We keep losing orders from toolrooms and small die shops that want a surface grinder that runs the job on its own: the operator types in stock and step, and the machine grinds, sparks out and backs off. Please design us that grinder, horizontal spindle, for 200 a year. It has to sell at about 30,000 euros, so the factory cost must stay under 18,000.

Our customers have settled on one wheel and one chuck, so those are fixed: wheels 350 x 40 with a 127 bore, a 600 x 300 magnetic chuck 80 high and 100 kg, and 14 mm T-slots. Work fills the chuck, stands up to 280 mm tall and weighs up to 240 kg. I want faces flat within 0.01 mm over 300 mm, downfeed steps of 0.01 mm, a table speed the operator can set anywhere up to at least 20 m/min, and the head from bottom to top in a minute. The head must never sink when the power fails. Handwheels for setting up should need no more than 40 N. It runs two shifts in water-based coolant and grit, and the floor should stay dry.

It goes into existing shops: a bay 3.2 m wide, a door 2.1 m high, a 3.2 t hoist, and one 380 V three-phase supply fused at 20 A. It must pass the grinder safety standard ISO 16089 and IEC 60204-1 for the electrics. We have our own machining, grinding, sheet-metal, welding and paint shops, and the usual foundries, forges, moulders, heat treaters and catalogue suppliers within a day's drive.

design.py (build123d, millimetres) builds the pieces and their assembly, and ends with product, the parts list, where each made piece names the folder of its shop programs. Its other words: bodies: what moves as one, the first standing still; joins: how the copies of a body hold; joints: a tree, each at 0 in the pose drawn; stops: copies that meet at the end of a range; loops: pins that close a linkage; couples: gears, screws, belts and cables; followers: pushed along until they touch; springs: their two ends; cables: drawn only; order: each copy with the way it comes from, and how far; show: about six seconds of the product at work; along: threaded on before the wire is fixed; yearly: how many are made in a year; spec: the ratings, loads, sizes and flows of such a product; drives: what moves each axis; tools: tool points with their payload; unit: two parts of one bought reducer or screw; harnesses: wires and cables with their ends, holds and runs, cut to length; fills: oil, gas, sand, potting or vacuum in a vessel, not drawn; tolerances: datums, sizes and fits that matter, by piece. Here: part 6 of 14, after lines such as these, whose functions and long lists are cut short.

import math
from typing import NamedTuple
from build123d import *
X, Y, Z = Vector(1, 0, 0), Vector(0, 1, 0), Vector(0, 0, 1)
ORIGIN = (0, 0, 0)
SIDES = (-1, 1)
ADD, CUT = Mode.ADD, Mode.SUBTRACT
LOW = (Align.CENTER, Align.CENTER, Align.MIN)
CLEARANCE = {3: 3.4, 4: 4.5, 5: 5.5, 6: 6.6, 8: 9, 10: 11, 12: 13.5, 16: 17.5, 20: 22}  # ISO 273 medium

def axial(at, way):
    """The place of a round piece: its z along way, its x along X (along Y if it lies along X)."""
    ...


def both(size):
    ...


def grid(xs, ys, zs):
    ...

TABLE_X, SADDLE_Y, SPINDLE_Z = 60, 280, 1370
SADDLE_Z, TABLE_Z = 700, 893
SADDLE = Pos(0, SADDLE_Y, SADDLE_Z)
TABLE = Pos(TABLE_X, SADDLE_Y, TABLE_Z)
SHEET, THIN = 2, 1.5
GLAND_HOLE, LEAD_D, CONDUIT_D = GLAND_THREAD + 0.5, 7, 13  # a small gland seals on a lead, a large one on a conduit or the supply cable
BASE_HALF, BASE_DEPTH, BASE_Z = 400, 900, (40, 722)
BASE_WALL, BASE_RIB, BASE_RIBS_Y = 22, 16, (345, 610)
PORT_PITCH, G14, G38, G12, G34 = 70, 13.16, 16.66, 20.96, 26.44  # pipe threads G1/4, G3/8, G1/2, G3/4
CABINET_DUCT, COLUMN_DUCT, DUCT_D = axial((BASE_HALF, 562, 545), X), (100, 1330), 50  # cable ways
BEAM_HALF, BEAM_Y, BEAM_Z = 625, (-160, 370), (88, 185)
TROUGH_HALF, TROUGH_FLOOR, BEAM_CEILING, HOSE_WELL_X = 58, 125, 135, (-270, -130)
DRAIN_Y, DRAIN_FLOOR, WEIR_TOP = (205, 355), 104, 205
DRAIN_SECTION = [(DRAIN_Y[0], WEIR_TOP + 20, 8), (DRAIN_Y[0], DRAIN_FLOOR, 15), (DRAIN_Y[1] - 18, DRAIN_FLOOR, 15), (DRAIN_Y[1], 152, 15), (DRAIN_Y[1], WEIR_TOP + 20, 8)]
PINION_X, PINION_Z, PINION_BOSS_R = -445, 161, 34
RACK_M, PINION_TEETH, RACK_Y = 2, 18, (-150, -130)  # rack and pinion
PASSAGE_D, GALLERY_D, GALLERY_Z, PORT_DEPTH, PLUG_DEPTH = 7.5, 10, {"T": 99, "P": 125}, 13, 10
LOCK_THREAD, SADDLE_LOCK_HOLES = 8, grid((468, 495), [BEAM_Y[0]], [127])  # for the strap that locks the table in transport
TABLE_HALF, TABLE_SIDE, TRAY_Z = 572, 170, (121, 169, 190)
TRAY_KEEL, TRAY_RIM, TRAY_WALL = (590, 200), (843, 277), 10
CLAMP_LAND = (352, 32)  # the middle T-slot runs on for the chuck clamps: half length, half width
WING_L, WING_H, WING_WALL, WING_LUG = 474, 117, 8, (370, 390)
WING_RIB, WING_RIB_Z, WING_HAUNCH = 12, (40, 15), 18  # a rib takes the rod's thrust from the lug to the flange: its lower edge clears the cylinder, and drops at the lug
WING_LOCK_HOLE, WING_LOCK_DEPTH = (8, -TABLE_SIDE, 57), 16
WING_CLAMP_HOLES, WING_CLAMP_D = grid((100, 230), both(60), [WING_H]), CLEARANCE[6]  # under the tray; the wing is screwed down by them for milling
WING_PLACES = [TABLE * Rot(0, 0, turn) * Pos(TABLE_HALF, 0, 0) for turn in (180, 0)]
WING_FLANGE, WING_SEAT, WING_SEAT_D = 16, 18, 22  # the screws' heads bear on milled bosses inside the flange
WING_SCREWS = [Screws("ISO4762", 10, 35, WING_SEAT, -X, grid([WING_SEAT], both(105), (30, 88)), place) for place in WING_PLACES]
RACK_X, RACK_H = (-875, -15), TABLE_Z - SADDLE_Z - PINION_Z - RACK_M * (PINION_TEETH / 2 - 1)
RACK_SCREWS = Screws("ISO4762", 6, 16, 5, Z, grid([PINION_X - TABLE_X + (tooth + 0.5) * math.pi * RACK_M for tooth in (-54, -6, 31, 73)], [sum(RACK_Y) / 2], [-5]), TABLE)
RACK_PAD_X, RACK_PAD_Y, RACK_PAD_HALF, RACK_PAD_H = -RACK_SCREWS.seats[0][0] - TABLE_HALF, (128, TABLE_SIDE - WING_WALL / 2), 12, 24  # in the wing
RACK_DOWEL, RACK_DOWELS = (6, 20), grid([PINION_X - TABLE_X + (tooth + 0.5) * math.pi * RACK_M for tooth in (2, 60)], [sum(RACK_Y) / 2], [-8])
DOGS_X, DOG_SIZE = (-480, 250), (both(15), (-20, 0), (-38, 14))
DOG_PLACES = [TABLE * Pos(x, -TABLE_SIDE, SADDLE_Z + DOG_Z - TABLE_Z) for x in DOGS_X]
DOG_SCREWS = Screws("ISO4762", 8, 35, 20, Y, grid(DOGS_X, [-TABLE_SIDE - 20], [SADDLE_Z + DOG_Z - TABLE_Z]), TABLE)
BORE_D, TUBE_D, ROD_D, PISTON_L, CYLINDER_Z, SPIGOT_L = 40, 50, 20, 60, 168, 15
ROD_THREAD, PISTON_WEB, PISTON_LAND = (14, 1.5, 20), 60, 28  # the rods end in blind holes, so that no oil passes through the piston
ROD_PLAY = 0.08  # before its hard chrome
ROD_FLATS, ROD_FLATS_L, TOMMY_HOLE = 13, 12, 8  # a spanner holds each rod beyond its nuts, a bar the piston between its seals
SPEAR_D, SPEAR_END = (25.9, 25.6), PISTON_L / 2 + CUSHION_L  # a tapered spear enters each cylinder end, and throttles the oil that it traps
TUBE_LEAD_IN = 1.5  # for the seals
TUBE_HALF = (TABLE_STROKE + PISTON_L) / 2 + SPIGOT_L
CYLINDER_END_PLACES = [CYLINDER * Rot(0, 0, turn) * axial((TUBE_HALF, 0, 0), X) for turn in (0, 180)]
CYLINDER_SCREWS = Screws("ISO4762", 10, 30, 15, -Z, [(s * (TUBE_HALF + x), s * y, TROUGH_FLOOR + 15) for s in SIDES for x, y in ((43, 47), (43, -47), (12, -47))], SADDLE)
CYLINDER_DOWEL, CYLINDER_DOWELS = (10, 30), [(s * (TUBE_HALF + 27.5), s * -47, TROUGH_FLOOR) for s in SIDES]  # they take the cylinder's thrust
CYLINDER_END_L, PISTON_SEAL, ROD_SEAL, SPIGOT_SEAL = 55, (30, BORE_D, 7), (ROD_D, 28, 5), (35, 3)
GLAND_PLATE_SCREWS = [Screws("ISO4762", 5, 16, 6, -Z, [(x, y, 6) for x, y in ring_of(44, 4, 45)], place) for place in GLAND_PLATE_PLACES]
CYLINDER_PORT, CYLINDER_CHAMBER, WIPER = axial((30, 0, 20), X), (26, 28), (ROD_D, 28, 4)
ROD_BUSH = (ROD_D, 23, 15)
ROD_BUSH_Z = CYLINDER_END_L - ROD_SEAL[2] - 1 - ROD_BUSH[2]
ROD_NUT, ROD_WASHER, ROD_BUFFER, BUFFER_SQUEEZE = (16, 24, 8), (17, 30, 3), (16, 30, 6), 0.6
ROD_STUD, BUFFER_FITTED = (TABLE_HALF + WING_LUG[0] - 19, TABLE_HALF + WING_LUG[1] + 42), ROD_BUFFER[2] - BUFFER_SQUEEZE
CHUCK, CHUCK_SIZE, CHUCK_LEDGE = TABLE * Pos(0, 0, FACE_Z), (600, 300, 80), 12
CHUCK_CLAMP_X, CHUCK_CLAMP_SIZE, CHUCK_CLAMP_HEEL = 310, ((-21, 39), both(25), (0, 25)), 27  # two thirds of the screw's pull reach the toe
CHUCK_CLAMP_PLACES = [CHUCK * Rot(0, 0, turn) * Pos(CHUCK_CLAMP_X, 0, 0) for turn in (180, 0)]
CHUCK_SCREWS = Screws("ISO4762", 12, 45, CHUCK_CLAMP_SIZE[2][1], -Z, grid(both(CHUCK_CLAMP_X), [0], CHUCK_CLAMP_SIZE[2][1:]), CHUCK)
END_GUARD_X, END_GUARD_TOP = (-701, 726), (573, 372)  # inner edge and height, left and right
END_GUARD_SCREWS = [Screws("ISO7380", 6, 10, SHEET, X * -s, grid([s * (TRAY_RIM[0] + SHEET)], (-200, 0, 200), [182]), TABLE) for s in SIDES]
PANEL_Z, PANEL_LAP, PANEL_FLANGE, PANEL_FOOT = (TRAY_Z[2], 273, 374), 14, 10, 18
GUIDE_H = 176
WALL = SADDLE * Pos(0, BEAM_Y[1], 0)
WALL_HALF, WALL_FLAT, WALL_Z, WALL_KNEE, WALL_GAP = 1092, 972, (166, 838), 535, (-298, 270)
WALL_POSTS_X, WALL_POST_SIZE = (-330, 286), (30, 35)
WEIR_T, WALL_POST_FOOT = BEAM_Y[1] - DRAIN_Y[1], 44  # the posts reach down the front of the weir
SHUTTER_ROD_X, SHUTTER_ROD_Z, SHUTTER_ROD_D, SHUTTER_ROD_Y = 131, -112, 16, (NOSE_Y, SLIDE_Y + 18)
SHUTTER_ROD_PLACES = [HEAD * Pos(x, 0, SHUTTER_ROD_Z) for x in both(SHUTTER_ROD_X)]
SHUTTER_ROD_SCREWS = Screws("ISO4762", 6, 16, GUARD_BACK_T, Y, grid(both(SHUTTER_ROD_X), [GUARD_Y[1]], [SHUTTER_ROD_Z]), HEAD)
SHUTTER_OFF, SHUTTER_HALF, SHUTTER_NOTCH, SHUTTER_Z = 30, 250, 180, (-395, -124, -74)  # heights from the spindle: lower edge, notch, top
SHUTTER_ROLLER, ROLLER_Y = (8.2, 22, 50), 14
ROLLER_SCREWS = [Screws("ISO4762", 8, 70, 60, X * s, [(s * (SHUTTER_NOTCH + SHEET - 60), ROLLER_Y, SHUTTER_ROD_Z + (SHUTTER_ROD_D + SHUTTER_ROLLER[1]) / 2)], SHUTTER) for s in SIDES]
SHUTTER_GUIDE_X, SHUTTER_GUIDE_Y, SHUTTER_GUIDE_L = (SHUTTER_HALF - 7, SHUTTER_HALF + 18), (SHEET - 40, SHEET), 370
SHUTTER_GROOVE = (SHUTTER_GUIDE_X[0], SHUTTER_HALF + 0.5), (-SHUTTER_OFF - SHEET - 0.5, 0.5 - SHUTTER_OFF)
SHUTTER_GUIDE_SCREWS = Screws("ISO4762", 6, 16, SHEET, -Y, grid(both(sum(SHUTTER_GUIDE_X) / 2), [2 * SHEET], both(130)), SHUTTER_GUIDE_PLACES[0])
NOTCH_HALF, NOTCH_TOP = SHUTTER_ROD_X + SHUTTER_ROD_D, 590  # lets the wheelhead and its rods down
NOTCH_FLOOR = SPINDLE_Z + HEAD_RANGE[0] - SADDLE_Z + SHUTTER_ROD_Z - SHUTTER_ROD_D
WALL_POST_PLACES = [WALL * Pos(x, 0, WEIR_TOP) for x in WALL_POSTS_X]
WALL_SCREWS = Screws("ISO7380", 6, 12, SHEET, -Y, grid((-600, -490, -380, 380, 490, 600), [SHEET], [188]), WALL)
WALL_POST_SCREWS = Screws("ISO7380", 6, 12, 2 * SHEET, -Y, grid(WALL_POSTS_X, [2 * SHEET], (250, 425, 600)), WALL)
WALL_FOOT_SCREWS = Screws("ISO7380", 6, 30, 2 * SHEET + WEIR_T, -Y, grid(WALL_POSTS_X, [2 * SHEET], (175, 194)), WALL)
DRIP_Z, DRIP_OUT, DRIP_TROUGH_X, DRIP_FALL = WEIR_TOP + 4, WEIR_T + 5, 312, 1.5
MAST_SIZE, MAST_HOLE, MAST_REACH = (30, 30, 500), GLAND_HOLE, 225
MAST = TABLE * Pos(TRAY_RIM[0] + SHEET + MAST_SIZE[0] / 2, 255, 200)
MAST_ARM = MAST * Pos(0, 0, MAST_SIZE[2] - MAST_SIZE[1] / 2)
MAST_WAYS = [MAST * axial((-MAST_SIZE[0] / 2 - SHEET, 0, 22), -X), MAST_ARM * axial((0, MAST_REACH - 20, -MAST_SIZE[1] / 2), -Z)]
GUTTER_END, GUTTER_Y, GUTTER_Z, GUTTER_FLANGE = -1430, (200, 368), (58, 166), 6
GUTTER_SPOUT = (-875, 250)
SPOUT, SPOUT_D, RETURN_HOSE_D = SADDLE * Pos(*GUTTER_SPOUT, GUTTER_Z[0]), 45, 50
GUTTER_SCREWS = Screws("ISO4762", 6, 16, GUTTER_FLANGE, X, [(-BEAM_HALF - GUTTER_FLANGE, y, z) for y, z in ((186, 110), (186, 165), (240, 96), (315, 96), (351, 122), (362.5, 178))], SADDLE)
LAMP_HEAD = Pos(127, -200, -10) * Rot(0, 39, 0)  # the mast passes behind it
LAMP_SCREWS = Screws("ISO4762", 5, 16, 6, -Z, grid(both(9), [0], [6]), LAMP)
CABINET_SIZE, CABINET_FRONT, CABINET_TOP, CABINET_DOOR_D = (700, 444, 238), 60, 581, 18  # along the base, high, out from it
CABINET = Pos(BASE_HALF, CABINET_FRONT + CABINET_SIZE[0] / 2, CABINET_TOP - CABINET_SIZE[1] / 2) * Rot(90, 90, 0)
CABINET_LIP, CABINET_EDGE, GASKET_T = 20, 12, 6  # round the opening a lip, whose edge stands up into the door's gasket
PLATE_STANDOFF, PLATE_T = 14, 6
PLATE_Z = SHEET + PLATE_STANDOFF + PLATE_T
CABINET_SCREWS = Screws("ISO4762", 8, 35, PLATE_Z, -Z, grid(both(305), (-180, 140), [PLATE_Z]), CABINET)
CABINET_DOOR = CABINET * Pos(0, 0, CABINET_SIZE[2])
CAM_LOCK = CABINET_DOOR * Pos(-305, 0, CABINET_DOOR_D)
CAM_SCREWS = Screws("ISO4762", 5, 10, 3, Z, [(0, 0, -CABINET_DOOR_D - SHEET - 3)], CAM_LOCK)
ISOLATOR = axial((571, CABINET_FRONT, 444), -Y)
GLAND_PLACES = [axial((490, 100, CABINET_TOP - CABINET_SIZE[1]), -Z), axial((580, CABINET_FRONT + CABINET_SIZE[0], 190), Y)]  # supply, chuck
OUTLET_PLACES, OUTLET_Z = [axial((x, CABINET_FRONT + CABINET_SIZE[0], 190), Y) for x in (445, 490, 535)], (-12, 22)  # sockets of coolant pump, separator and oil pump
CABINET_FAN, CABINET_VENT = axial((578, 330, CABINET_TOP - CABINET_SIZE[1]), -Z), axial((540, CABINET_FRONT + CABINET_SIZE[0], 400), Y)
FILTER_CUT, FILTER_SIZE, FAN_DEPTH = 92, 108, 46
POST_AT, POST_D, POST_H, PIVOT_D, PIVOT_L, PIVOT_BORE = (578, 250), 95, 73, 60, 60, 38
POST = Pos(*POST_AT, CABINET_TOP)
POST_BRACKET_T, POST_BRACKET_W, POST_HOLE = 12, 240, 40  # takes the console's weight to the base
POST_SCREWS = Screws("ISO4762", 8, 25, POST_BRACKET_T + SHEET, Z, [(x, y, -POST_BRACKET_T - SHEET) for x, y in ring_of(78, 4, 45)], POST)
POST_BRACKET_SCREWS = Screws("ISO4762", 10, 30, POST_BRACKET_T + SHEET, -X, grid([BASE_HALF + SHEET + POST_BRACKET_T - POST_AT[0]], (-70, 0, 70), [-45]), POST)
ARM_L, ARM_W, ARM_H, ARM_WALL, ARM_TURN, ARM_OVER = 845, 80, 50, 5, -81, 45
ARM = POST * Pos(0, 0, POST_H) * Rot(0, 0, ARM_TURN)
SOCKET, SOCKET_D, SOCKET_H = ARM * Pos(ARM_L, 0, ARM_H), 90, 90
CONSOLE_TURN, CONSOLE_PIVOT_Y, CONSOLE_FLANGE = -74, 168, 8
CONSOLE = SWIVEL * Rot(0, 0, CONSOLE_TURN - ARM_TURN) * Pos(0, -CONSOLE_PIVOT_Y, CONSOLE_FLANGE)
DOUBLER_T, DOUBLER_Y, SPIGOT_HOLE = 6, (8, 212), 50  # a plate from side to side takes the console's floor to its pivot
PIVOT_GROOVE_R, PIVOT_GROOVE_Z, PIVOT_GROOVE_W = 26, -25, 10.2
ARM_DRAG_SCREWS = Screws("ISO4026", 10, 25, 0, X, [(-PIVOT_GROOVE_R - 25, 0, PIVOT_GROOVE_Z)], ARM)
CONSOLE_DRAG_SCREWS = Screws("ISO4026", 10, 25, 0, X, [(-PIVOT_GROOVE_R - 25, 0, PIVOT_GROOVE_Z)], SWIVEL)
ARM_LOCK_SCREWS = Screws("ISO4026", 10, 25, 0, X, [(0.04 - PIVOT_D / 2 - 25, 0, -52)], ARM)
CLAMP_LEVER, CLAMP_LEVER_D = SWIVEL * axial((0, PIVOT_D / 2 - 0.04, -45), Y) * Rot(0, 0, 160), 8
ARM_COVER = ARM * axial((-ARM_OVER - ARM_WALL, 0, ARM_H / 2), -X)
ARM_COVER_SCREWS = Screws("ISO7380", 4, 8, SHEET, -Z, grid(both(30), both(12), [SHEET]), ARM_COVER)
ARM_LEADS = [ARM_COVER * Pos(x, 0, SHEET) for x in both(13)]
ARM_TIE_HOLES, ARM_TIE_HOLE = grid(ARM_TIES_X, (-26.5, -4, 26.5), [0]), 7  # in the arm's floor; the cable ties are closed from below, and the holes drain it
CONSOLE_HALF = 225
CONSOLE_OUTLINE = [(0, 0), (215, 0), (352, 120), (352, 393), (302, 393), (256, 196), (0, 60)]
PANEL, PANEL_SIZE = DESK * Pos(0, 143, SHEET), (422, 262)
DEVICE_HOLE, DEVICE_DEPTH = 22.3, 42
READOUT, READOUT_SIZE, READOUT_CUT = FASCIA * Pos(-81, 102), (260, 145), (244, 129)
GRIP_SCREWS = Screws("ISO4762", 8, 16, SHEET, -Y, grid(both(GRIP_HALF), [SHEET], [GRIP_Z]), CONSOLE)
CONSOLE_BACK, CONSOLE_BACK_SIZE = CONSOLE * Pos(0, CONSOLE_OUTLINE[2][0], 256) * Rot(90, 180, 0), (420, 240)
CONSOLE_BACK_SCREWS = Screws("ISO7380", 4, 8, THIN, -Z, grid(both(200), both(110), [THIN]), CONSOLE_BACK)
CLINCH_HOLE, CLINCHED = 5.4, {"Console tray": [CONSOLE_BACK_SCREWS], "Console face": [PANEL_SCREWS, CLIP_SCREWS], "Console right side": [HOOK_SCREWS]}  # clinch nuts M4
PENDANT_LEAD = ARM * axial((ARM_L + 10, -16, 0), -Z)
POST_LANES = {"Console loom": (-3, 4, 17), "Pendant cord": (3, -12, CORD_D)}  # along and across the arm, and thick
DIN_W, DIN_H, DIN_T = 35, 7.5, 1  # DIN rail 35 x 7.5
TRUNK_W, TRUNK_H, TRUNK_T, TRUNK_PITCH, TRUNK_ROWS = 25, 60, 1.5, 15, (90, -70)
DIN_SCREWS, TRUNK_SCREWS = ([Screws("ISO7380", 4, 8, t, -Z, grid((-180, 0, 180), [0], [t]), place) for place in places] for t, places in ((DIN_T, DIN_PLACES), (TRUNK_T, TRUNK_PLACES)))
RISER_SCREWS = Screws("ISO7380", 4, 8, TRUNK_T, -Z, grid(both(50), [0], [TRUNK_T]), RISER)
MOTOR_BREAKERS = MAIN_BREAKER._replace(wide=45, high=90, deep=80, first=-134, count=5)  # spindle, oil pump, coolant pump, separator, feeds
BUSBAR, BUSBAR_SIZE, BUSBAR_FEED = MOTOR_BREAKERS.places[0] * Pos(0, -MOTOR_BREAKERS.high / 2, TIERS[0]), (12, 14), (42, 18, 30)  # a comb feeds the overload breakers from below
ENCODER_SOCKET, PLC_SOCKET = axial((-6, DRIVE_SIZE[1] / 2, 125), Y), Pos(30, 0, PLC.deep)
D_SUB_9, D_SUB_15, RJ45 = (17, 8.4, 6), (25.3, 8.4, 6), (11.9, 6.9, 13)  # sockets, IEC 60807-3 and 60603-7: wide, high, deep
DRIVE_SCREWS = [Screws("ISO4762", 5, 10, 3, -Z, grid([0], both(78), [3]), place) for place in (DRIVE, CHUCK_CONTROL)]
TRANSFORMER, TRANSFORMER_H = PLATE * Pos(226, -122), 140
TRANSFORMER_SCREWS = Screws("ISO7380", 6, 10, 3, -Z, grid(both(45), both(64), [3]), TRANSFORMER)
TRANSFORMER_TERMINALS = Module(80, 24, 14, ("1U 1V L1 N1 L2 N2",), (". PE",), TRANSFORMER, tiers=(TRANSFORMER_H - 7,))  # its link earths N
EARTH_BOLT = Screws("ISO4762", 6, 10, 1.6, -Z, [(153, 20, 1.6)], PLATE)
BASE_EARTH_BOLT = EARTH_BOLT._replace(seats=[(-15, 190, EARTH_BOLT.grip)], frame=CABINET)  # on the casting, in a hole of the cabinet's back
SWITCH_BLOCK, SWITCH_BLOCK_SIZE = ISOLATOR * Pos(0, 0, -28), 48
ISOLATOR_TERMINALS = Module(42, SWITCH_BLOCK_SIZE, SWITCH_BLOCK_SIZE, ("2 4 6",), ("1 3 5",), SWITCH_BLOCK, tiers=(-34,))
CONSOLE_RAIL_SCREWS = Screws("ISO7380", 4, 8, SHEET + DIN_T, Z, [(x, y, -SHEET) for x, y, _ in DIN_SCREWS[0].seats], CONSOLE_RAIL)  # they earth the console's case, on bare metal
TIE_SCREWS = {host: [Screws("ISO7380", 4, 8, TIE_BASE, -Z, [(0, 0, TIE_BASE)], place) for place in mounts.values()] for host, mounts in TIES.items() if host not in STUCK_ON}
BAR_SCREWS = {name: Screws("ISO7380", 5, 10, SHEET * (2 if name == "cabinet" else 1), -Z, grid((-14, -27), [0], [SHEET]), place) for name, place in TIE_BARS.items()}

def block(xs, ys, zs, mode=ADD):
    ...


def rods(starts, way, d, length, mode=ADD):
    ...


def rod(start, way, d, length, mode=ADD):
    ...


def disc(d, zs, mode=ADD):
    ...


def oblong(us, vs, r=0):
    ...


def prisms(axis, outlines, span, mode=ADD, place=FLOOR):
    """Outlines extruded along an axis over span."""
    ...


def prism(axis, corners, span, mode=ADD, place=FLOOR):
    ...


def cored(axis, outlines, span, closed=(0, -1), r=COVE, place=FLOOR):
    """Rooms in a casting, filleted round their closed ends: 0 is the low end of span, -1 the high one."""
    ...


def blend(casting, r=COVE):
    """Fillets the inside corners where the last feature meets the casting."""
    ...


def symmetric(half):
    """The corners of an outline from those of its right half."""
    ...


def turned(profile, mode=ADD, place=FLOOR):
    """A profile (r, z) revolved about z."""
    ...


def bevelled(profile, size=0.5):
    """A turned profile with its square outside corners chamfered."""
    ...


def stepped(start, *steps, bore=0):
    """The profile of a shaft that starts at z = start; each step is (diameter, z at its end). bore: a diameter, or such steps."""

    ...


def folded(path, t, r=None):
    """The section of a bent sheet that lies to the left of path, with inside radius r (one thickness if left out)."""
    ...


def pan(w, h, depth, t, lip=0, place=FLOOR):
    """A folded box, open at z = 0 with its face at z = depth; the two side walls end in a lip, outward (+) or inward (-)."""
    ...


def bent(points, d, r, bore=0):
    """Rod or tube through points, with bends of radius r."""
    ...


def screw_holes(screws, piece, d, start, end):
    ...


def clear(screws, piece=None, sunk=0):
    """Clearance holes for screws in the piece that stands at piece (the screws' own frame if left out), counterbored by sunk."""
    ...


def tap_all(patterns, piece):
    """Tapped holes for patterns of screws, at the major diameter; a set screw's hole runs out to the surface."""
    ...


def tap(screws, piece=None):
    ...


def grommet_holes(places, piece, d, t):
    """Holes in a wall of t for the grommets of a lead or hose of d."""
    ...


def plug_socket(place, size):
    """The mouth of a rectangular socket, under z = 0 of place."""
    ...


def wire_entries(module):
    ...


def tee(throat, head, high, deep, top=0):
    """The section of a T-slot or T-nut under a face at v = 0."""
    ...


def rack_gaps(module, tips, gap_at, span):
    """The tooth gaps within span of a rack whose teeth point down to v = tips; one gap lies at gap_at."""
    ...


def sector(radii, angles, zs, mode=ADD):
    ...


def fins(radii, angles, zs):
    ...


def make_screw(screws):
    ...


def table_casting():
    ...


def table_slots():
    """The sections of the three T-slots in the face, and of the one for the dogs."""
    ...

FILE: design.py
def make_table():
    with BuildPart() as table:
        add(table_casting())
        prisms("X", table_slots()[:3], both(CLAMP_LAND[0]), CUT)
        prisms("X", table_slots()[3:], both(TABLE_HALF), CUT)
        rods([(x, y, 0) for x, y, _ in RACK_DOWELS], Z, *RACK_DOWEL, CUT)
        tap_all((*WING_SCREWS, *END_GUARD_SCREWS, RACK_SCREWS), TABLE)
    return table.part


def wing_casting():
    inner, rod_z = TABLE_SIDE - WING_WALL, SADDLE_Z + CYLINDER_Z - TABLE_Z
    boss, lug, (heel, knee) = WING_SEAT - WING_FLANGE, WING_LUG[0], WING_RIB_Z
    with BuildPart() as wing:
        prism("Y", [(0, 0), (WING_L, 0), (WING_L, WING_H - 30, 4), (WING_L - 75, WING_H, 20), (0, WING_H)], both(TABLE_SIDE))
        cored("Y", [[(WING_FLANGE, -10, 6), (WING_L - WING_WALL, -10, 6), (WING_L - WING_WALL, WING_H - 36, 6), (WING_L - 77, WING_H - WING_WALL, 12), (WING_FLANGE, WING_H - WING_WALL, 6)]], both(inner), r=4)
        block((0, WING_FLANGE), both(TROUGH_HALF + 2), (0, 25), CUT)
        for seat in WING_SCREWS[0].seats:
            turned([(0, -boss), (WING_SEAT_D / 2 + boss, -boss), (WING_SEAT_D / 2, 0), (0, 0)], place=axial(seat, X))
        prism("X", [(-22, rod_z - 18, 4), (22, rod_z - 18, 4), (45, WING_H - 4), (-45, WING_H - 4)], WING_LUG)  # lug for the piston rod
        blend(wing, 4)
        prism("Y", [(lug + 4, knee - WING_HAUNCH - 4), (lug + 4, WING_H - 4), (WING_FLANGE / 2, WING_H - 4), (WING_FLANGE / 2, heel), (lug - WING_HAUNCH, knee, 30)], both(WING_RIB / 2))
        blend(wing, 3)
        prism("X", oblong(both(8.5), (rod_z - 30, rod_z + 8.5), 8.5), WING_LUG, CUT)
        prism("Z", oblong([RACK_PAD_X + x for x in both(RACK_PAD_HALF)], RACK_PAD_Y, 4), (0, RACK_PAD_H))  # pad for the rack
        fillet([edge for edge in wing.edges() if abs(edge.center().X - RACK_PAD_X) < RACK_PAD_HALF + 1 and abs(edge.center().Y - inner) < 0.1 and 1 < edge.center().Z < RACK_PAD_H + 1], 3)
    return wing.part


def make_table_wing():
    with BuildPart() as wing:
        add(wing_casting())
        rod(WING_LOCK_HOLE, Y, LOCK_THREAD, WING_LOCK_DEPTH, CUT)
        rods(WING_CLAMP_HOLES, -Z, WING_CLAMP_D, WING_WALL, CUT)
        tap(RACK_SCREWS, WING_PLACES[0])
        clear(WING_SCREWS[0])
    return wing.part


def make_table_rack():
    with BuildPart() as rack:
        block(RACK_X, RACK_Y, (-RACK_H, 0))
        prisms("Y", rack_gaps(RACK_M, -RACK_H, PINION_X - TABLE_X, RACK_X), RACK_Y, CUT)
        rods([(x, y, 0) for x, y, _ in RACK_DOWELS], -Z, RACK_DOWEL[0], RACK_H, CUT)
        clear(RACK_SCREWS, sunk=RACK_H)
    return rack.part


def make_table_dog():
    with BuildPart() as dog:
        prism("Y", oblong(*DOG_SIZE[::2], 3), DOG_SIZE[1])
        clear(DOG_SCREWS, DOG_PLACES[0])
    return dog.part


def make_t_nut(slot, d, long):
    """DIN 508, along x under a face at z = 0."""
    throat, head, high, deep = slot
    with BuildPart() as nut:
        prism("X", tee(throat - 0.4, head - 2, high - 1, deep - 1, 2 * high - deep - 1), both(long / 2))
        disc(d, (-deep, 0), CUT)
    return nut.part


def make_cylinder_tube():
    with BuildPart() as tube:
        turned(stepped(-TUBE_HALF, (TUBE_D, TUBE_HALF), bore=BORE_D))
        chamfer(tube.edges().filter_by(GeomType.CIRCLE).group_by(SortBy.RADIUS)[0], TUBE_LEAD_IN)
    return tube.part


def cylinder_end_outline():
    foot = TROUGH_FLOOR - CYLINDER_Z
    half = [(56, foot), (56, foot + 15), (30, foot + 15, 8), (30, 22), (22, 30)]
    return [*half, *[(-x, *rest) for x, *rest in half[::-1]]]


def cylinder_end_dowel():
    """Its hole: mouth, way in, diameter and depth."""
    return (CYLINDER_END_PLACES[0].inverse() * SADDLE * Pos(CYLINDER_DOWELS[1])).position, Y, CYLINDER_DOWEL[0], CYLINDER_SCREWS.grip


def make_cylinder_end():
    with BuildPart() as end:
        prism("Z", cylinder_end_outline(), (0, CYLINDER_END_L))
        turned(bevelled(stepped(-SPIGOT_L, (BORE_D - 0.04, 2)), 1.5))
        turned(stepped(-SPIGOT_L, CYLINDER_CHAMBER, (ROD_BUSH[1], ROD_BUSH_Z + ROD_BUSH[2]), (ROD_SEAL[1], CYLINDER_END_L)), CUT)
        turned(oblong((SPIGOT_SEAL[0] / 2, BORE_D / 2), both(2)), CUT, Pos(0, 0, -SPIGOT_L / 2))
        tap(GLAND_PLATE_SCREWS[0], CYLINDER_END_PLACES[0])
        turned(stepped(-24, (10, -PORT_DEPTH), (G38, 0)), CUT, CYLINDER_PORT)  # G3/8 port
        rod(*cylinder_end_dowel(), CUT)
        clear(CYLINDER_SCREWS, CYLINDER_END_PLACES[0])
    return end.part


def piston_grooves():
    return [(s * PISTON_LAND / 2, s * (PISTON_LAND / 2 + PISTON_SEAL[2] + 1)) for s in SIDES]


def make_piston():
    root, tip = (d / 2 for d in SPEAR_D)
    half = [(BORE_D / 2 - 0.03, PISTON_L / 2), (root, PISTON_L / 2), (tip, SPEAR_END - 1), (tip - 1, SPEAR_END), (0, SPEAR_END)]
    with BuildPart() as piston:
        turned(bevelled([*[(r, -z) for r, z in half[::-1]], *half]))
        for s, zs in zip(SIDES, piston_grooves()):
            disc(ROD_THREAD[0], (s * PISTON_WEB / 2, s * SPEAR_END), CUT)
            turned(oblong((PISTON_SEAL[0] / 2, BORE_D / 2), zs), CUT)
        rod((0, -BORE_D / 2, 0), Y, TOMMY_HOLE, BORE_D, CUT)
    return piston.part


def make_gland_plate():
    with BuildPart() as plate:
        turned(bevelled(stepped(0, (56, 6), bore=[(ROD_D + 0.2, 6 - WIPER[2]), (WIPER[1], 6)]), 0.3))
        clear(GLAND_PLATE_SCREWS[0])
    return plate.part


def piston_rod_blank():
    d, _, long = ROD_THREAD
    with BuildPart() as blank:
        turned(bevelled(stepped(SPEAR_END - long, (d, SPEAR_END), (ROD_D - ROD_PLAY, ROD_STUD[0]), (ROD_NUT[0], ROD_STUD[1]))))
    return blank.part


def make_piston_rod():
    """It goes into the piston with thread locker and 50 N m, which preloads the joint to twice the cushion's 8.5 kN."""
    with BuildPart() as piston_rod:
        add(piston_rod_blank())
        for s in SIDES:
            block((s * ROD_FLATS / 2, s * ROD_D), both(ROD_D), (ROD_STUD[1] - ROD_FLATS_L, ROD_STUD[1]), CUT)
    return piston_rod.part

def make_chuck():
    long, wide, high = CHUCK_SIZE
    with BuildPart() as chuck:
        Box(long, wide, high, align=LOW)
        prisms("Y", [oblong((s * (long / 2 - 14), s * long / 2), (CHUCK_LEDGE, 30)) for s in SIDES], both(wide / 2), CUT)  # clamping ledges
        with Locations((0, 0, high)), GridLocations(19, 0, 29, 1):  # strips between the poles
            Box(3, wide - 40, 0.4, mode=CUT)
        rod((long / 2, 110, 48), X, 20, 18)  # cable gland
    return chuck.part


def make_chuck_clamp():
    with BuildPart() as clamp:
        block(*CHUCK_CLAMP_SIZE)
        block((CHUCK_CLAMP_SIZE[0][0], CHUCK_CLAMP_HEEL), CHUCK_CLAMP_SIZE[1], (0, CHUCK_LEDGE), CUT)
        clear(CHUCK_SCREWS, CHUCK_CLAMP_PLACES[0])
    return clamp.part


# ---------------------------------------------------------------- splash guards, gutter, lamp


def make_end_guard(side):
    """side 0 is the tall guard at the left, 1 the low one at the right."""
    s, edge, top = SIDES[side], END_GUARD_X[side], END_GUARD_TOP[side]
    x, y = (s * (size + SHEET) for size in TRAY_RIM)
    with BuildPart() as guard:
        prism("Z", folded([(edge, -y), (x, -y), (x, y), (edge, y)], SHEET), (TRAY_Z[1], top))
        fillet(guard.edges().filter_by(Axis.Y).group_by(Axis.Z)[-1].group_by(Axis.X)[side - 1], (18, 3)[side])
        clear(END_GUARD_SCREWS[side])
        if side:
            turned(stepped(-SHEET, (MAST_HOLE, 0)), CUT, TABLE.inverse() * MAST_WAYS[0])
    return guard.part


def make_panel_guide():
    """A joggled strip inside an end guard; the front panels slide down in front of it."""
    with BuildPart() as guide:
        prism("Z", folded([(0, 2), (PANEL_LAP + 0.5, 2), (PANEL_LAP + 5.5, 0), (PANEL_LAP + 28, 0)], THIN), both(GUIDE_H / 2))
    return guide.part


def make_front_panel(level):
    """A shallow channel whose ends run in the guides."""
    low, high = PANEL_Z[level : level + 2]
    y, (left, right) = 0.5 - TRAY_RIM[1], END_GUARD_X
    with BuildPart() as panel:
        prism("X", folded([(y + PANEL_FLANGE, high), (y, high), (y, low), (y + PANEL_FOOT, low)], THIN), (left + 2, right - 2))
        block((left - PANEL_LAP, right + PANEL_LAP), (y, y + THIN), (low + 2 * THIN + 1, high - 2 * THIN - 1))
    return panel.part


def make_splash_wall(side):
    s, (low, high) = SIDES[side], WALL_Z
    with BuildPart() as wall:
        prism("X", folded([(16, high), (0, high), (0, low)], SHEET), (WALL_GAP[side], s * WALL_FLAT))
        prism("Y", [(s * WALL_FLAT, low), (s * WALL_HALF, low, 3), (s * WALL_HALF, WALL_KNEE), (s * WALL_FLAT, high - 2 * SHEET)], (0, SHEET))
        for screws in (WALL_SCREWS, WALL_POST_SCREWS, WALL_FOOT_SCREWS):
            clear(screws)
    return wall.part


def make_middle_wall():
    left, right, top = WALL_POSTS_X[0] - 15, WALL_POSTS_X[1] + 15, 638
    notch = symmetric([(SHUTTER_NOTCH, top, 3), (SHUTTER_NOTCH, NOTCH_TOP, 3), (NOTCH_HALF, NOTCH_TOP, 3), (NOTCH_HALF, NOTCH_FLOOR, SHUTTER_ROD_D)])
    with BuildPart() as wall:
        prism("Y", [(left, WALL_Z[0]), (right, WALL_Z[0]), (right, top), *notch, (left, top)], (SHEET, 2 * SHEET))
        clear(WALL_POST_SCREWS)
        clear(WALL_FOOT_SCREWS)
        clear(SHUTTER_GUIDE_SCREWS, WALL)
    return wall.part


def make_shutter():
    """Two tabs, folded back from its notch, carry the rollers."""
    low, notch, top = SHUTTER_Z
    with BuildPart() as shutter:
        prism("Y", symmetric([(SHUTTER_HALF, low, 5), (SHUTTER_HALF, top, 5), (SHUTTER_NOTCH + 8, top), (SHUTTER_NOTCH + 8, notch)]), (-SHEET, 0))
        tab = folded([(SHUTTER_NOTCH, 2 * ROLLER_Y - SHEET), (SHUTTER_NOTCH, -SHEET), (SHUTTER_NOTCH + 10, -SHEET)], SHEET)
        for s, screws in zip(SIDES, ROLLER_SCREWS):
            prism("Z", [(s * x, *rest) for x, *rest in tab], (notch + 4, top))
            clear(screws)
    return shutter.part


def make_shutter_roller():
    bore, d, long = SHUTTER_ROLLER
    with BuildPart() as roller:
        turned(bevelled(stepped(0, (d, long))))
        disc(bore, (0, long), CUT)
    return roller.part


def make_shutter_guide():
    with BuildPart() as guide:
        block(SHUTTER_GUIDE_X, SHUTTER_GUIDE_Y, both(SHUTTER_GUIDE_L / 2))
        block(*SHUTTER_GROOVE, both(SHUTTER_GUIDE_L / 2), CUT)
        tap(SHUTTER_GUIDE_SCREWS)
    return guide.part


def make_shutter_rod():
    front, rear = SHUTTER_ROD_Y
    with BuildPart() as shutter_rod:
        rod((0, front, 0), Y, SHUTTER_ROD_D, rear - front)
        tap(SHUTTER_ROD_SCREWS, SHUTTER_ROD_PLACES[0])
    return shutter_rod.part


def make_drip_lip(face, xs):
    """Leads what runs down a splash wall over the weir, into the channel or the gutter."""
    knee = DRIP_Z + DRIP_OUT + face
    with BuildPart() as lip:
        prism("X", folded([(-DRIP_OUT, DRIP_Z - 14), (-DRIP_OUT, DRIP_Z), (face, knee), (face, knee + 16)], THIN), xs)
    return lip.part


def make_drip_trough():
    """Under the right wall, which stands out beyond the channel; it falls toward the channel."""
    with BuildPart() as trough:
        prism("X", folded([(-DRIP_OUT - 14, 14), (-DRIP_OUT, 0), (0, DRIP_OUT), (0, DRIP_OUT + 16)], THIN), (0, WALL_HALF - DRIP_TROUGH_X))
    return trough.part


def make_wall_post():
    wide, deep = WALL_POST_SIZE
    with BuildPart() as post:
        block(both(wide / 2), (-deep, 0), (-WALL_POST_FOOT, WALL_Z[1] - WEIR_TOP))
        block(both(wide / 2), (-WEIR_T, 0), (-WALL_POST_FOOT, 0), CUT)
        tap_all((WALL_POST_SCREWS, WALL_FOOT_SCREWS, LAMP_SCREWS), WALL_POST_PLACES[1])
    return post.part


def make_wall_stiffener():
    with BuildPart() as stiffener:
        prism("Z", oblong(both(15), (0, 15), 3), (0, WALL_Z[1] - WALL_Z[0] - 6))
        prism("Z", oblong(both(13.5), (1.5, 13.5), 1.5), (0, WALL_Z[1]), CUT)
    return stiffener.part


def mast_tube(axis, span):
    wide, deep, _ = MAST_SIZE
    prism(axis, oblong(both(wide / 2), both(deep / 2), 3), span)
    prism(axis, oblong(both(wide / 2 - SHEET), both(deep / 2 - SHEET), 1), span, CUT)


def make_cable_mast():
    _, deep, high = MAST_SIZE
    with BuildPart() as mast:
        mast_tube("Z", (0, high))
        split(bisect_by=Plane((0, 0, high - deep / 2), z_dir=-Y - Z))
        turned(stepped(-2 * SHEET, (MAST_HOLE, -SHEET)), CUT, MAST.inverse() * MAST_WAYS[0])
    return mast.part


def make_mast_arm():
    """Mitred to the mast, it reaches over the splash wall."""
    with BuildPart() as arm:
        mast_tube("Y", (-MAST_SIZE[1] / 2, MAST_REACH))
        split(bisect_by=Plane(ORIGIN, z_dir=Y + Z))
        turned(stepped(-SHEET, (MAST_HOLE, 0)), CUT, MAST_ARM.inverse() * MAST_WAYS[1])
    return arm.part


def make_gutter():
    (front, back), (low, high) = GUTTER_Y, GUTTER_Z
    with BuildPart() as gutter:
        prism("X", folded([(front, high), (front, low), (back, low), (back, high)], SHEET), (GUTTER_END + SHEET, -BEAM_HALF - GUTTER_FLANGE))
        rod((*GUTTER_SPOUT, low), Z, SPOUT_D - 2 * SHEET, SHEET, CUT)
    return gutter.part


def make_gutter_end():
    with BuildPart() as end:
        prism("X", oblong(GUTTER_Y, GUTTER_Z, 2), (GUTTER_END, GUTTER_END + SHEET))
    return end.part


def make_gutter_flange():
    """Bedded on sealant against the machined end of the saddle."""
    xs = (-BEAM_HALF - GUTTER_FLANGE, -BEAM_HALF)
    with BuildPart() as flange:
        prism("X", oblong((174, BEAM_Y[1]), (GUTTER_Z[0], 188), 2), xs)
        prism("X", DRAIN_SECTION, xs, CUT)
        clear(GUTTER_SCREWS)
    return flange.part


def make_gutter_spout():
    with BuildPart() as spout:
        turned(stepped(-40, (SPOUT_D, 0), bore=SPOUT_D - 2 * SHEET))
    return spout.part


def make_lamp_arm():
    elbow = (LAMP_HEAD * Pos(-44, 0, 0)).position
    with BuildPart() as arm:
        block((-18, 18), (-40, 9), (0, 6))
        prism("X", oblong((-38, -12), (2, 38), 10), (-10, 10))
        rod((-12, -25, 26), X, 24, 50)  # knuckle
        bent([(12, -25, 20), (46, -70, 14), tuple(elbow - Vector(16, 0, -13)), tuple(elbow)], 14, 10)
        turned(stepped(-60, (88, 60)), CUT, LAMP_HEAD)
        clear(LAMP_SCREWS)
    return arm.part


def make_lamp_head():
    with BuildPart() as head:
        turned([(0, -52), (39, -52), (39, -57), (44, -57), (44, 52, 5), (20, 57), (0, 57)])
    return head.part


# ---------------------------------------------------------------- cabinet, arm and console


def cabinet_wall(half):
    """The path of a wall from the back round the lip to the edge."""
    deep = CABINET_SIZE[2]
    return [(half, 0), (half, deep), (half - CABINET_LIP + SHEET, deep), (half - CABINET_LIP + SHEET, deep + CABINET_EDGE)]


def filter_cut(place):
    prism("Z", oblong(both(FILTER_CUT / 2), both(FILTER_CUT / 2), 1), (-SHEET, 0), CUT, CABINET.inverse() * place)


def make_cabinet():
    """Back and both ends in one sheet."""
    (long, high, deep), home = CABINET_SIZE, CABINET.inverse()
    wall = cabinet_wall(long / 2)
    with BuildPart() as cabinet:
        prism("Y", folded([*[(-x, z) for x, z in wall[::-1]], *wall], SHEET), both(high / 2 - SHEET))
        prisms("Z", [oblong(both(long / 2 - CABINET_LIP + 3 * SHEET), (s * (high / 2 - CABINET_LIP - 0.5), s * high)) for s in SIDES], (deep - SHEET, deep + CABINET_EDGE), CUT)
        turned(stepped(-SHEET, (DEVICE_HOLE, 0)), CUT, home * ISOLATOR)
        turned(stepped(0, (DUCT_D, SHEET)), CUT, home * CABINET_DUCT)
        turned(stepped(-BASE_EARTH_BOLT.grip, (30, SHEET)), CUT, home * BASE_EARTH_BOLT.places[0])
        for place in (GLAND_PLACES[1], *OUTLET_PLACES):
            turned(stepped(-SHEET, (GLAND_HOLE, 0)), CUT, home * place)
        filter_cut(CABINET_VENT)
        for screws in (CABINET_SCREWS, POST_BRACKET_SCREWS, BAR_SCREWS["cabinet"]):
            clear(screws, CABINET)
    return cabinet.part


def make_cabinet_roof(up):
    """The roof, or with up = -1 the floor."""
    (long, high, deep), home = CABINET_SIZE, CABINET.inverse()
    turn = Rot(0, 0, 90 - 90 * up)
    with BuildPart() as roof:
        prism("X", folded(cabinet_wall(high / 2), SHEET), both(long / 2 - CABINET_LIP + 3 * SHEET - 0.5), place=turn)
        prism("Y", oblong(both(long / 2), (0, deep - 2 * SHEET)), (high / 2 - SHEET, high / 2), place=turn)
        prisms("Y", [oblong((s * (long / 2 - CABINET_LIP + 4 * SHEET), s * long / 2), (deep / 2, deep), 2 * SHEET) for s in SIDES], (high / 2 - SHEET, high / 2), place=turn)
        if up > 0:
            turned(stepped(-SHEET, (POST_HOLE, 0)), CUT, home * POST)
            clear(POST_SCREWS, CABINET)
        else:
            turned(stepped(-SHEET, (GLAND_HOLE, 0)), CUT, home * GLAND_PLACES[0])
            filter_cut(CABINET_FAN)
    return roof.part


def plate_threads():
    return (*DIN_SCREWS, *TRUNK_SCREWS, RISER_SCREWS, *DRIVE_SCREWS, TRANSFORMER_SCREWS, EARTH_BOLT, *TIE_SCREWS["Mounting plate"])


def make_mounting_plate():
    with BuildPart() as plate:
        prism("Z", oblong(both(320), (-196, 162), 4), (PLATE_Z - PLATE_T, PLATE_Z))
        clear(CABINET_SCREWS)
        tap_all(plate_threads(), CABINET)
    return plate.part


def make_din_rail(long, screws):
    half = [(13.5, 0), (13.5, DIN_H - DIN_T), (DIN_W / 2, DIN_H - DIN_T)]
    with BuildPart() as rail:
        prism("X", folded([*[(-y, z) for y, z in half[::-1]], *half], DIN_T, 0.5), both(long / 2))
        clear(screws)
    return rail.part


def make_trunking(long, screws, branches=()):
    """The wires go in and out between the fingers of its walls; at branches the fingers of one wall are broken out."""
    y, last = TRUNK_W / 2, long // 2 // TRUNK_PITCH
    slots = [TRUNK_PITCH * k for k in range(-last, last + 1)]
    with BuildPart() as trunking:
        prism("X", oblong(both(y), (0, TRUNK_H)), both(long / 2))
        block(both(long / 2), both(y - TRUNK_T), (TRUNK_T, TRUNK_H - TRUNK_T), CUT)
        block(both(long / 2), both(5), (TRUNK_T, TRUNK_H), CUT)
        prisms("Y", [oblong((x - 5, x + 5), (10, TRUNK_H)) for x in slots], both(y), CUT)
        for x in branches:
            block((x - y, x + y), (-y, 0), (TRUNK_T, TRUNK_H), CUT)
        clear(screws)
    return trunking.part


def make_busbar():
    """A three-phase comb, whose pins stand in the breakers' lower terminals; the feed terminal at its first end opens to the front."""
    (thick, deep), (wide, high, out), pitch = BUSBAR_SIZE, BUSBAR_FEED, MOTOR_BREAKERS.wide + 1
    poles = [MOTOR_BREAKERS.entries[mark][0] for mark in "135"]
    with BuildPart() as busbar:
        block((-wide / 2, pitch * (MOTOR_BREAKERS.count - 1) + wide / 2), (-thick, 0), both(deep / 2))
        block(both(wide / 2), (-high, 0), (-deep / 2, out))
        rods([(x + pitch * k, 0, 0) for k in range(MOTOR_BREAKERS.count) for x in poles], Y, 4.5, 3)
        rods(grid(poles, [-high / 2], [out]), -Z, 6, 3, CUT)
    return busbar.part


def make_module(module, lever=False, network=False):
    """A device that snaps on a DIN rail 35 x 7.5, with a row of terminal screws on each shoulder."""
    wide, high, deep, *_ = module
    shoulder, edge = deep - 12, DIN_W / 2
    half = [(edge, DIN_H), (edge, DIN_H - DIN_T), (edge - 0.5, DIN_H - DIN_T), (edge + 1, 3), (high / 2, 3), (high / 2, shoulder), (high / 4, shoulder), (high / 4, deep)]
    with BuildPart() as device:
        prism("X", [*half, *[(-y, z) for y, z in half[::-1]]], both(wide / 2))
        rods([(x, y * 3 / 4, shoulder) for x, y, z in module.entries.values() if z == module.tiers[0]], -Z, 4, 5, CUT)
        wire_entries(module)
        if lever:
            block(both(wide / 2 - 5), (2, 9), (deep, deep + 9))
        if network:
            plug_socket(PLC_SOCKET, RJ45)
    return device.part


def make_drive(module, encoder=False):
    """A book-shaped unit with cooling fins down one side, on a back plate whose lugs take the screws."""
    wide, high, deep, *_ = module
    with BuildPart() as drive:
        block(both(wide / 2), both(high / 2), (0, deep))
        prism("Z", oblong(both(wide / 2), both(high / 2 + 16), 3), (0, DRIVE_SCREWS[0].grip))
        prisms("Y", [oblong((wide / 2 - 12, wide / 2), (z, z + 6)) for z in range(10, deep - 30, 10)], both(high / 2), CUT)
        wire_entries(module)
        if encoder:
            plug_socket(ENCODER_SOCKET, D_SUB_15)
        clear(DRIVE_SCREWS[0])
    return drive.part


def make_transformer():
    with BuildPart() as transformer:
        prism("Z", oblong(both(68), both(71), 4), (0, TRANSFORMER_SCREWS.grip))
        prism("Z", oblong(both(45), both(34), 10), (0, TRANSFORMER_H - 14))  # windings
        prisms("Z", [oblong(both(68), (s * 53, s * 56)) for s in SIDES], (0, 26))
        block(both(68), both(56), (26, 102))  # core
        block(both(40), both(12), (TRANSFORMER_H - 14, TRANSFORMER_H))  # terminals
        wire_entries(TRANSFORMER_TERMINALS)
        clear(TRANSFORMER_SCREWS)
    return transformer.part


def make_switch_block():
    with BuildPart() as switch:
        prism("Z", oblong(both(SWITCH_BLOCK_SIZE / 2), both(SWITCH_BLOCK_SIZE / 2), 4), (-SWITCH_BLOCK_SIZE, 0))
        disc(22, (-13, 0), CUT)
        rods(grid((-14, 0, 14), both(16), [-SWITCH_BLOCK_SIZE]), Z, 6, 5, CUT)
        wire_entries(ISOLATOR_TERMINALS)
    return switch.part


def make_earth_bolt():
    screw = make_screw(EARTH_BOLT)
    with BuildPart() as bolt:
        add(screw)
        disc(12, (-EARTH_BOLT.grip, 0))  # its washer
    return bolt.part


def make_earth_tab():
    with BuildPart() as tab:
        prism("Z", oblong(both(15), both(12), 3), (0, 1))
        block(both(0.4), both(3.15), (0, 12))  # blade 6.3 x 0.8
    return tab.part


def make_post_grommet():
    t = SHEET + POST_BRACKET_T
    with BuildPart() as grommet:
        turned(stepped(-t - 2, (POST_HOLE + 3, -t), (POST_HOLE + 0.4, -SHEET), (POST_HOLE, 0), (POST_HOLE + 7, 3)))
        for x, y, d in POST_LANES.values():
            rod((x, y, 3), -Z, d, t + 5, CUT)
    return grommet.part


def make_duct_grommet():
    with BuildPart() as grommet:
        turned(bevelled(stepped(-BASE_WALL, (DUCT_D + 0.4, SHEET), (DUCT_D + 8, SHEET + 3), bore=DUCT_D - 6), 1))
    return grommet.part


def make_air_filter(fan):
    """A slatted frame with its mat, which snaps into the cabinet's wall."""
    half, out = FILTER_CUT / 2 - 0.2, FILTER_SIZE / 2
    with BuildPart() as unit:
        prism("Z", oblong(both(out), both(out), 4), (0, 5))
        prism("Z", oblong(both(half), both(half), 2), (-FAN_DEPTH if fan else -12, 0))
        prism("Y", symmetric([(half + 0.7, -SHEET), (half, -8)]), both(12))  # barbs
        prisms("Z", [oblong(both(half - 4), (y - 3, y + 3), 1) for y in range(-35, 36, 10)], (0, 5), CUT)
        if fan:
            turned(stepped(-FAN_DEPTH, (78, -4), bore=36), CUT)
            fins((17, 40), range(0, 360, 72), (3 - FAN_DEPTH, -20))
        else:
            block(both(half - 2), both(half - 2), (-12, -4), CUT)
    return unit.part


def make_standoff():
    with BuildPart() as standoff:
        turned(bevelled(stepped(0, (18, PLATE_STANDOFF))))
        disc(CLEARANCE[CABINET_SCREWS.d], (0, PLATE_STANDOFF), CUT)
    return standoff.part


def make_door_gasket():
    inside = CABINET_DOOR_D - SHEET
    with BuildPart() as gasket:
        for inset, mode in ((CABINET_LIP - 7, ADD), (CABINET_LIP + 5, CUT)):
            prism("Z", oblong(*[both(size / 2 - inset) for size in CABINET_SIZE[:2]], 4), (inside - GASKET_T, inside), mode)
    return gasket.part


def make_cabinet_door():
    with BuildPart() as door:
        pan(*CABINET_SIZE[:2], CABINET_DOOR_D, SHEET)
        turned(stepped(-SHEET, (DEVICE_HOLE, 0)), CUT, CABINET_DOOR.inverse() * CAM_LOCK)
    return door.part


def make_cam_lock():
    with BuildPart() as lock:
        turned(stepped(-16, (22, 0), (28, 3), bore=12.1))
        disc(17, (-8, 3), CUT)
    return lock.part


def make_cam_lock_insert():
    reach = -CABINET_DOOR_D - SHEET
    with BuildPart() as insert:
        turned(stepped(reach, (16, -16.1), (12, -7.9), (16.8, -5)))
        block(both(4), both(4), (reach - 2.8, 2))  # squares for the tongue and the key
        tap(CAM_SCREWS._replace(grip=0))
    return insert.part


def make_cam_lock_tongue():
    reach = -CABINET_DOOR_D - SHEET
    with BuildPart() as tongue:
        prism("Z", oblong((-36, 8), both(8), 3), (reach - 3, reach))
        block(both(4), both(4), (reach - 3, reach), CUT)
        prisms("X", [[(s * 2, reach), (s * 8, reach), (s * 8, reach - 2.4)] for s in SIDES], (-36, -14), CUT)  # ramps draw the door onto its gasket
    return tongue.part


def make_isolator():
    with BuildPart() as isolator:
        prism("Z", oblong(both(32), both(32), 4), (0, 6))
        disc(22, (-40, 0))
        disc(8.1, (-30, 6), CUT)
    return isolator.part


def make_isolator_knob():
    with BuildPart() as knob:
        turned([(0, -29.9), (4, -29.9), (4, 6.1), (28, 6.1), (26, 18, 2), (0, 18)])
        prism("Z", oblong(both(26), both(6), 4), (17, 34))
    return knob.part


def make_post_bracket():
    wall = BASE_HALF + SHEET - POST_AT[0]
    with BuildPart() as bracket:
        prism("Y", folded([(42, -SHEET), (wall, -SHEET), (wall, -80)], POST_BRACKET_T, 21), both(POST_BRACKET_W / 2))
        disc(POST_HOLE, (-20, 0), CUT)
        clear(POST_SCREWS)
        clear(POST_BRACKET_SCREWS)
    return bracket.part


def make_arm_post():
    with BuildPart() as post:
        turned(bevelled(stepped(0, (POST_D, POST_H), bore=[(PIVOT_D, POST_H - 7), (PIVOT_D + 14, POST_H)]), 1))  # its mouth clears the weld of the arm's pivot
        tap(POST_SCREWS)
        tap(ARM_DRAG_SCREWS, POST)
        tap(ARM_LOCK_SCREWS, POST)
    return post.part

def make_pivot(swing, collar):
    """A hollow journal; the drag screw runs in its groove, whose ends are the stops. collar: its steps above z = 0."""
    first, last = (180 - a for a in swing[::-1])
    with BuildPart() as pivot:
        turned(bevelled(stepped(-PIVOT_L, (PIVOT_D - 0.08, 0), *collar, bore=PIVOT_BORE), 1))
        sector((PIVOT_GROOVE_R, PIVOT_D), (first, last), [PIVOT_GROOVE_Z + z for z in both(PIVOT_GROOVE_W / 2)], CUT)
        for angle in (first, last):
            turned(stepped(PIVOT_GROOVE_R, (PIVOT_GROOVE_W, PIVOT_D)), CUT, Rot(0, 0, angle) * axial(Z * PIVOT_GROOVE_Z, X))
    return pivot.part


def make_console_arm():
    xs = (-ARM_OVER, ARM_L + ARM_OVER)
    with BuildPart() as arm:
        prism("X", oblong(both(ARM_W / 2), (0, ARM_H), 2 * ARM_WALL), xs)
        prism("X", oblong(both(ARM_W / 2 - ARM_WALL), (ARM_WALL, ARM_H - ARM_WALL), ARM_WALL), xs, CUT)
        disc(SPIGOT_HOLE, (0, ARM_WALL), CUT)
        rod((ARM_L, 0, ARM_H), -Z, 40, ARM_WALL, CUT)
        rods(ARM_TIE_HOLES, Z, ARM_TIE_HOLE, ARM_WALL, CUT)
        turned(stepped(-ARM_WALL, (GLAND_HOLE, 0)), CUT, ARM.inverse() * PENDANT_LEAD)
    return arm.part


def make_arm_cap():
    with BuildPart() as cap:
        prism("X", oblong(both(ARM_W / 2), both(ARM_H / 2), 2 * ARM_WALL), both(ARM_WALL / 2))
    return cap.part


def make_arm_end():
    """The frame under the arm's cover."""
    with BuildPart() as frame:
        prism("Z", oblong(both(ARM_W / 2), both(ARM_H / 2), 2 * ARM_WALL), (-ARM_WALL, 0))
        prism("Z", oblong(both(23), both(16), 5), (-ARM_WALL, 0), CUT)
        tap(ARM_COVER_SCREWS)
    return frame.part


def make_arm_cover():
    with BuildPart() as cover:
        prism("Z", oblong(both(ARM_W / 2), both(ARM_H / 2), 2 * ARM_WALL), (0, SHEET))
        grommet_holes(ARM_LEADS, ARM_COVER, LEAD_D, SHEET)
        clear(ARM_COVER_SCREWS)
    return cover.part


def make_clamp_lever():
    """Its stud bears on the console's pivot at z = 0."""
    with BuildPart() as lever:
        turned(bevelled(stepped(0, (CLAMP_LEVER_D, 20), (13, 27), (18, 46))))
        prism("Y", [(0, 36), (60, 50, 3), (60, 58, 3), (0, 45)], both(5))
    return lever.part


def make_console_socket():
    with BuildPart() as socket:
        turned(bevelled(stepped(0, (SOCKET_D, SOCKET_H), bore=PIVOT_D), 1))
        tap(CONSOLE_DRAG_SCREWS, SOCKET)
        turned(stepped(-2, (CLAMP_LEVER_D, SOCKET_D / 2)), CUT, SOCKET.inverse() * CLAMP_LEVER)
    return socket.part


def clinch_holes(host):
    for screws in CLINCHED[host]:
        screw_holes(screws, CONSOLE, CLINCH_HOLE, screws.grip - 0.5, screws.grip + SHEET + 0.5)


def make_console_face():
    """Front, desk, fascia and top in one sheet."""
    home = CONSOLE.inverse()
    with BuildPart() as face:
        prism("X", folded([*CONSOLE_OUTLINE[3:], CONSOLE_OUTLINE[0]], SHEET), both(CONSOLE_HALF - SHEET))
        prism("Z", oblong(both(PANEL_SIZE[0] / 2 - 14), both(PANEL_SIZE[1] / 2 - 14), 5), (-2 * SHEET - 1, 0), CUT, home * PANEL)
        prism("Z", oblong(both(READOUT_CUT[0] / 2), both(READOUT_CUT[1] / 2)), (-SHEET - 1, 1), CUT, home * READOUT)
        clear(GRIP_SCREWS)
        clinch_holes("Console face")
    return face.part


def make_console_tray():
    """Floor and back in one sheet."""
    back, top = CONSOLE_OUTLINE[3]
    with BuildPart() as tray:
        prism("X", folded([(SHEET, 0), *CONSOLE_OUTLINE[1:3], (back, top - SHEET)], SHEET), both(CONSOLE_HALF - SHEET))
        prism("Z", oblong(both(CONSOLE_BACK_SIZE[0] / 2 - 20), both(CONSOLE_BACK_SIZE[1] / 2 - 20), 5), (-SHEET, 0), CUT, CONSOLE.inverse() * CONSOLE_BACK)
        rod((0, CONSOLE_PIVOT_Y, 0), Z, SPIGOT_HOLE, SHEET, CUT)
        clear(CONSOLE_RAIL_SCREWS, CONSOLE)
        clinch_holes("Console tray")
    return tray.part


def make_console_doubler():
    with BuildPart() as doubler:
        prism("Z", oblong(both(CONSOLE_HALF - SHEET), DOUBLER_Y, 6), (SHEET, SHEET + DOUBLER_T))
        rod((0, CONSOLE_PIVOT_Y, SHEET), Z, SPIGOT_HOLE, DOUBLER_T, CUT)
    return doubler.part


def make_console_side(side):
    s = SIDES[side]
    with BuildPart() as cheek:
        prism("X", [(y, z, SHEET if k == 5 else 2 * SHEET if k % 3 else 0) for k, (y, z) in enumerate(CONSOLE_OUTLINE)], (s * CONSOLE_HALF, s * (CONSOLE_HALF - SHEET)))
        if side:
            clinch_holes("Console right side")
    return cheek.part


def make_console_back():
    with BuildPart() as back:
        prism("Z", oblong(both(CONSOLE_BACK_SIZE[0] / 2), both(CONSOLE_BACK_SIZE[1] / 2), 4), (0, THIN))
        clear(CONSOLE_BACK_SCREWS)
    return back.part
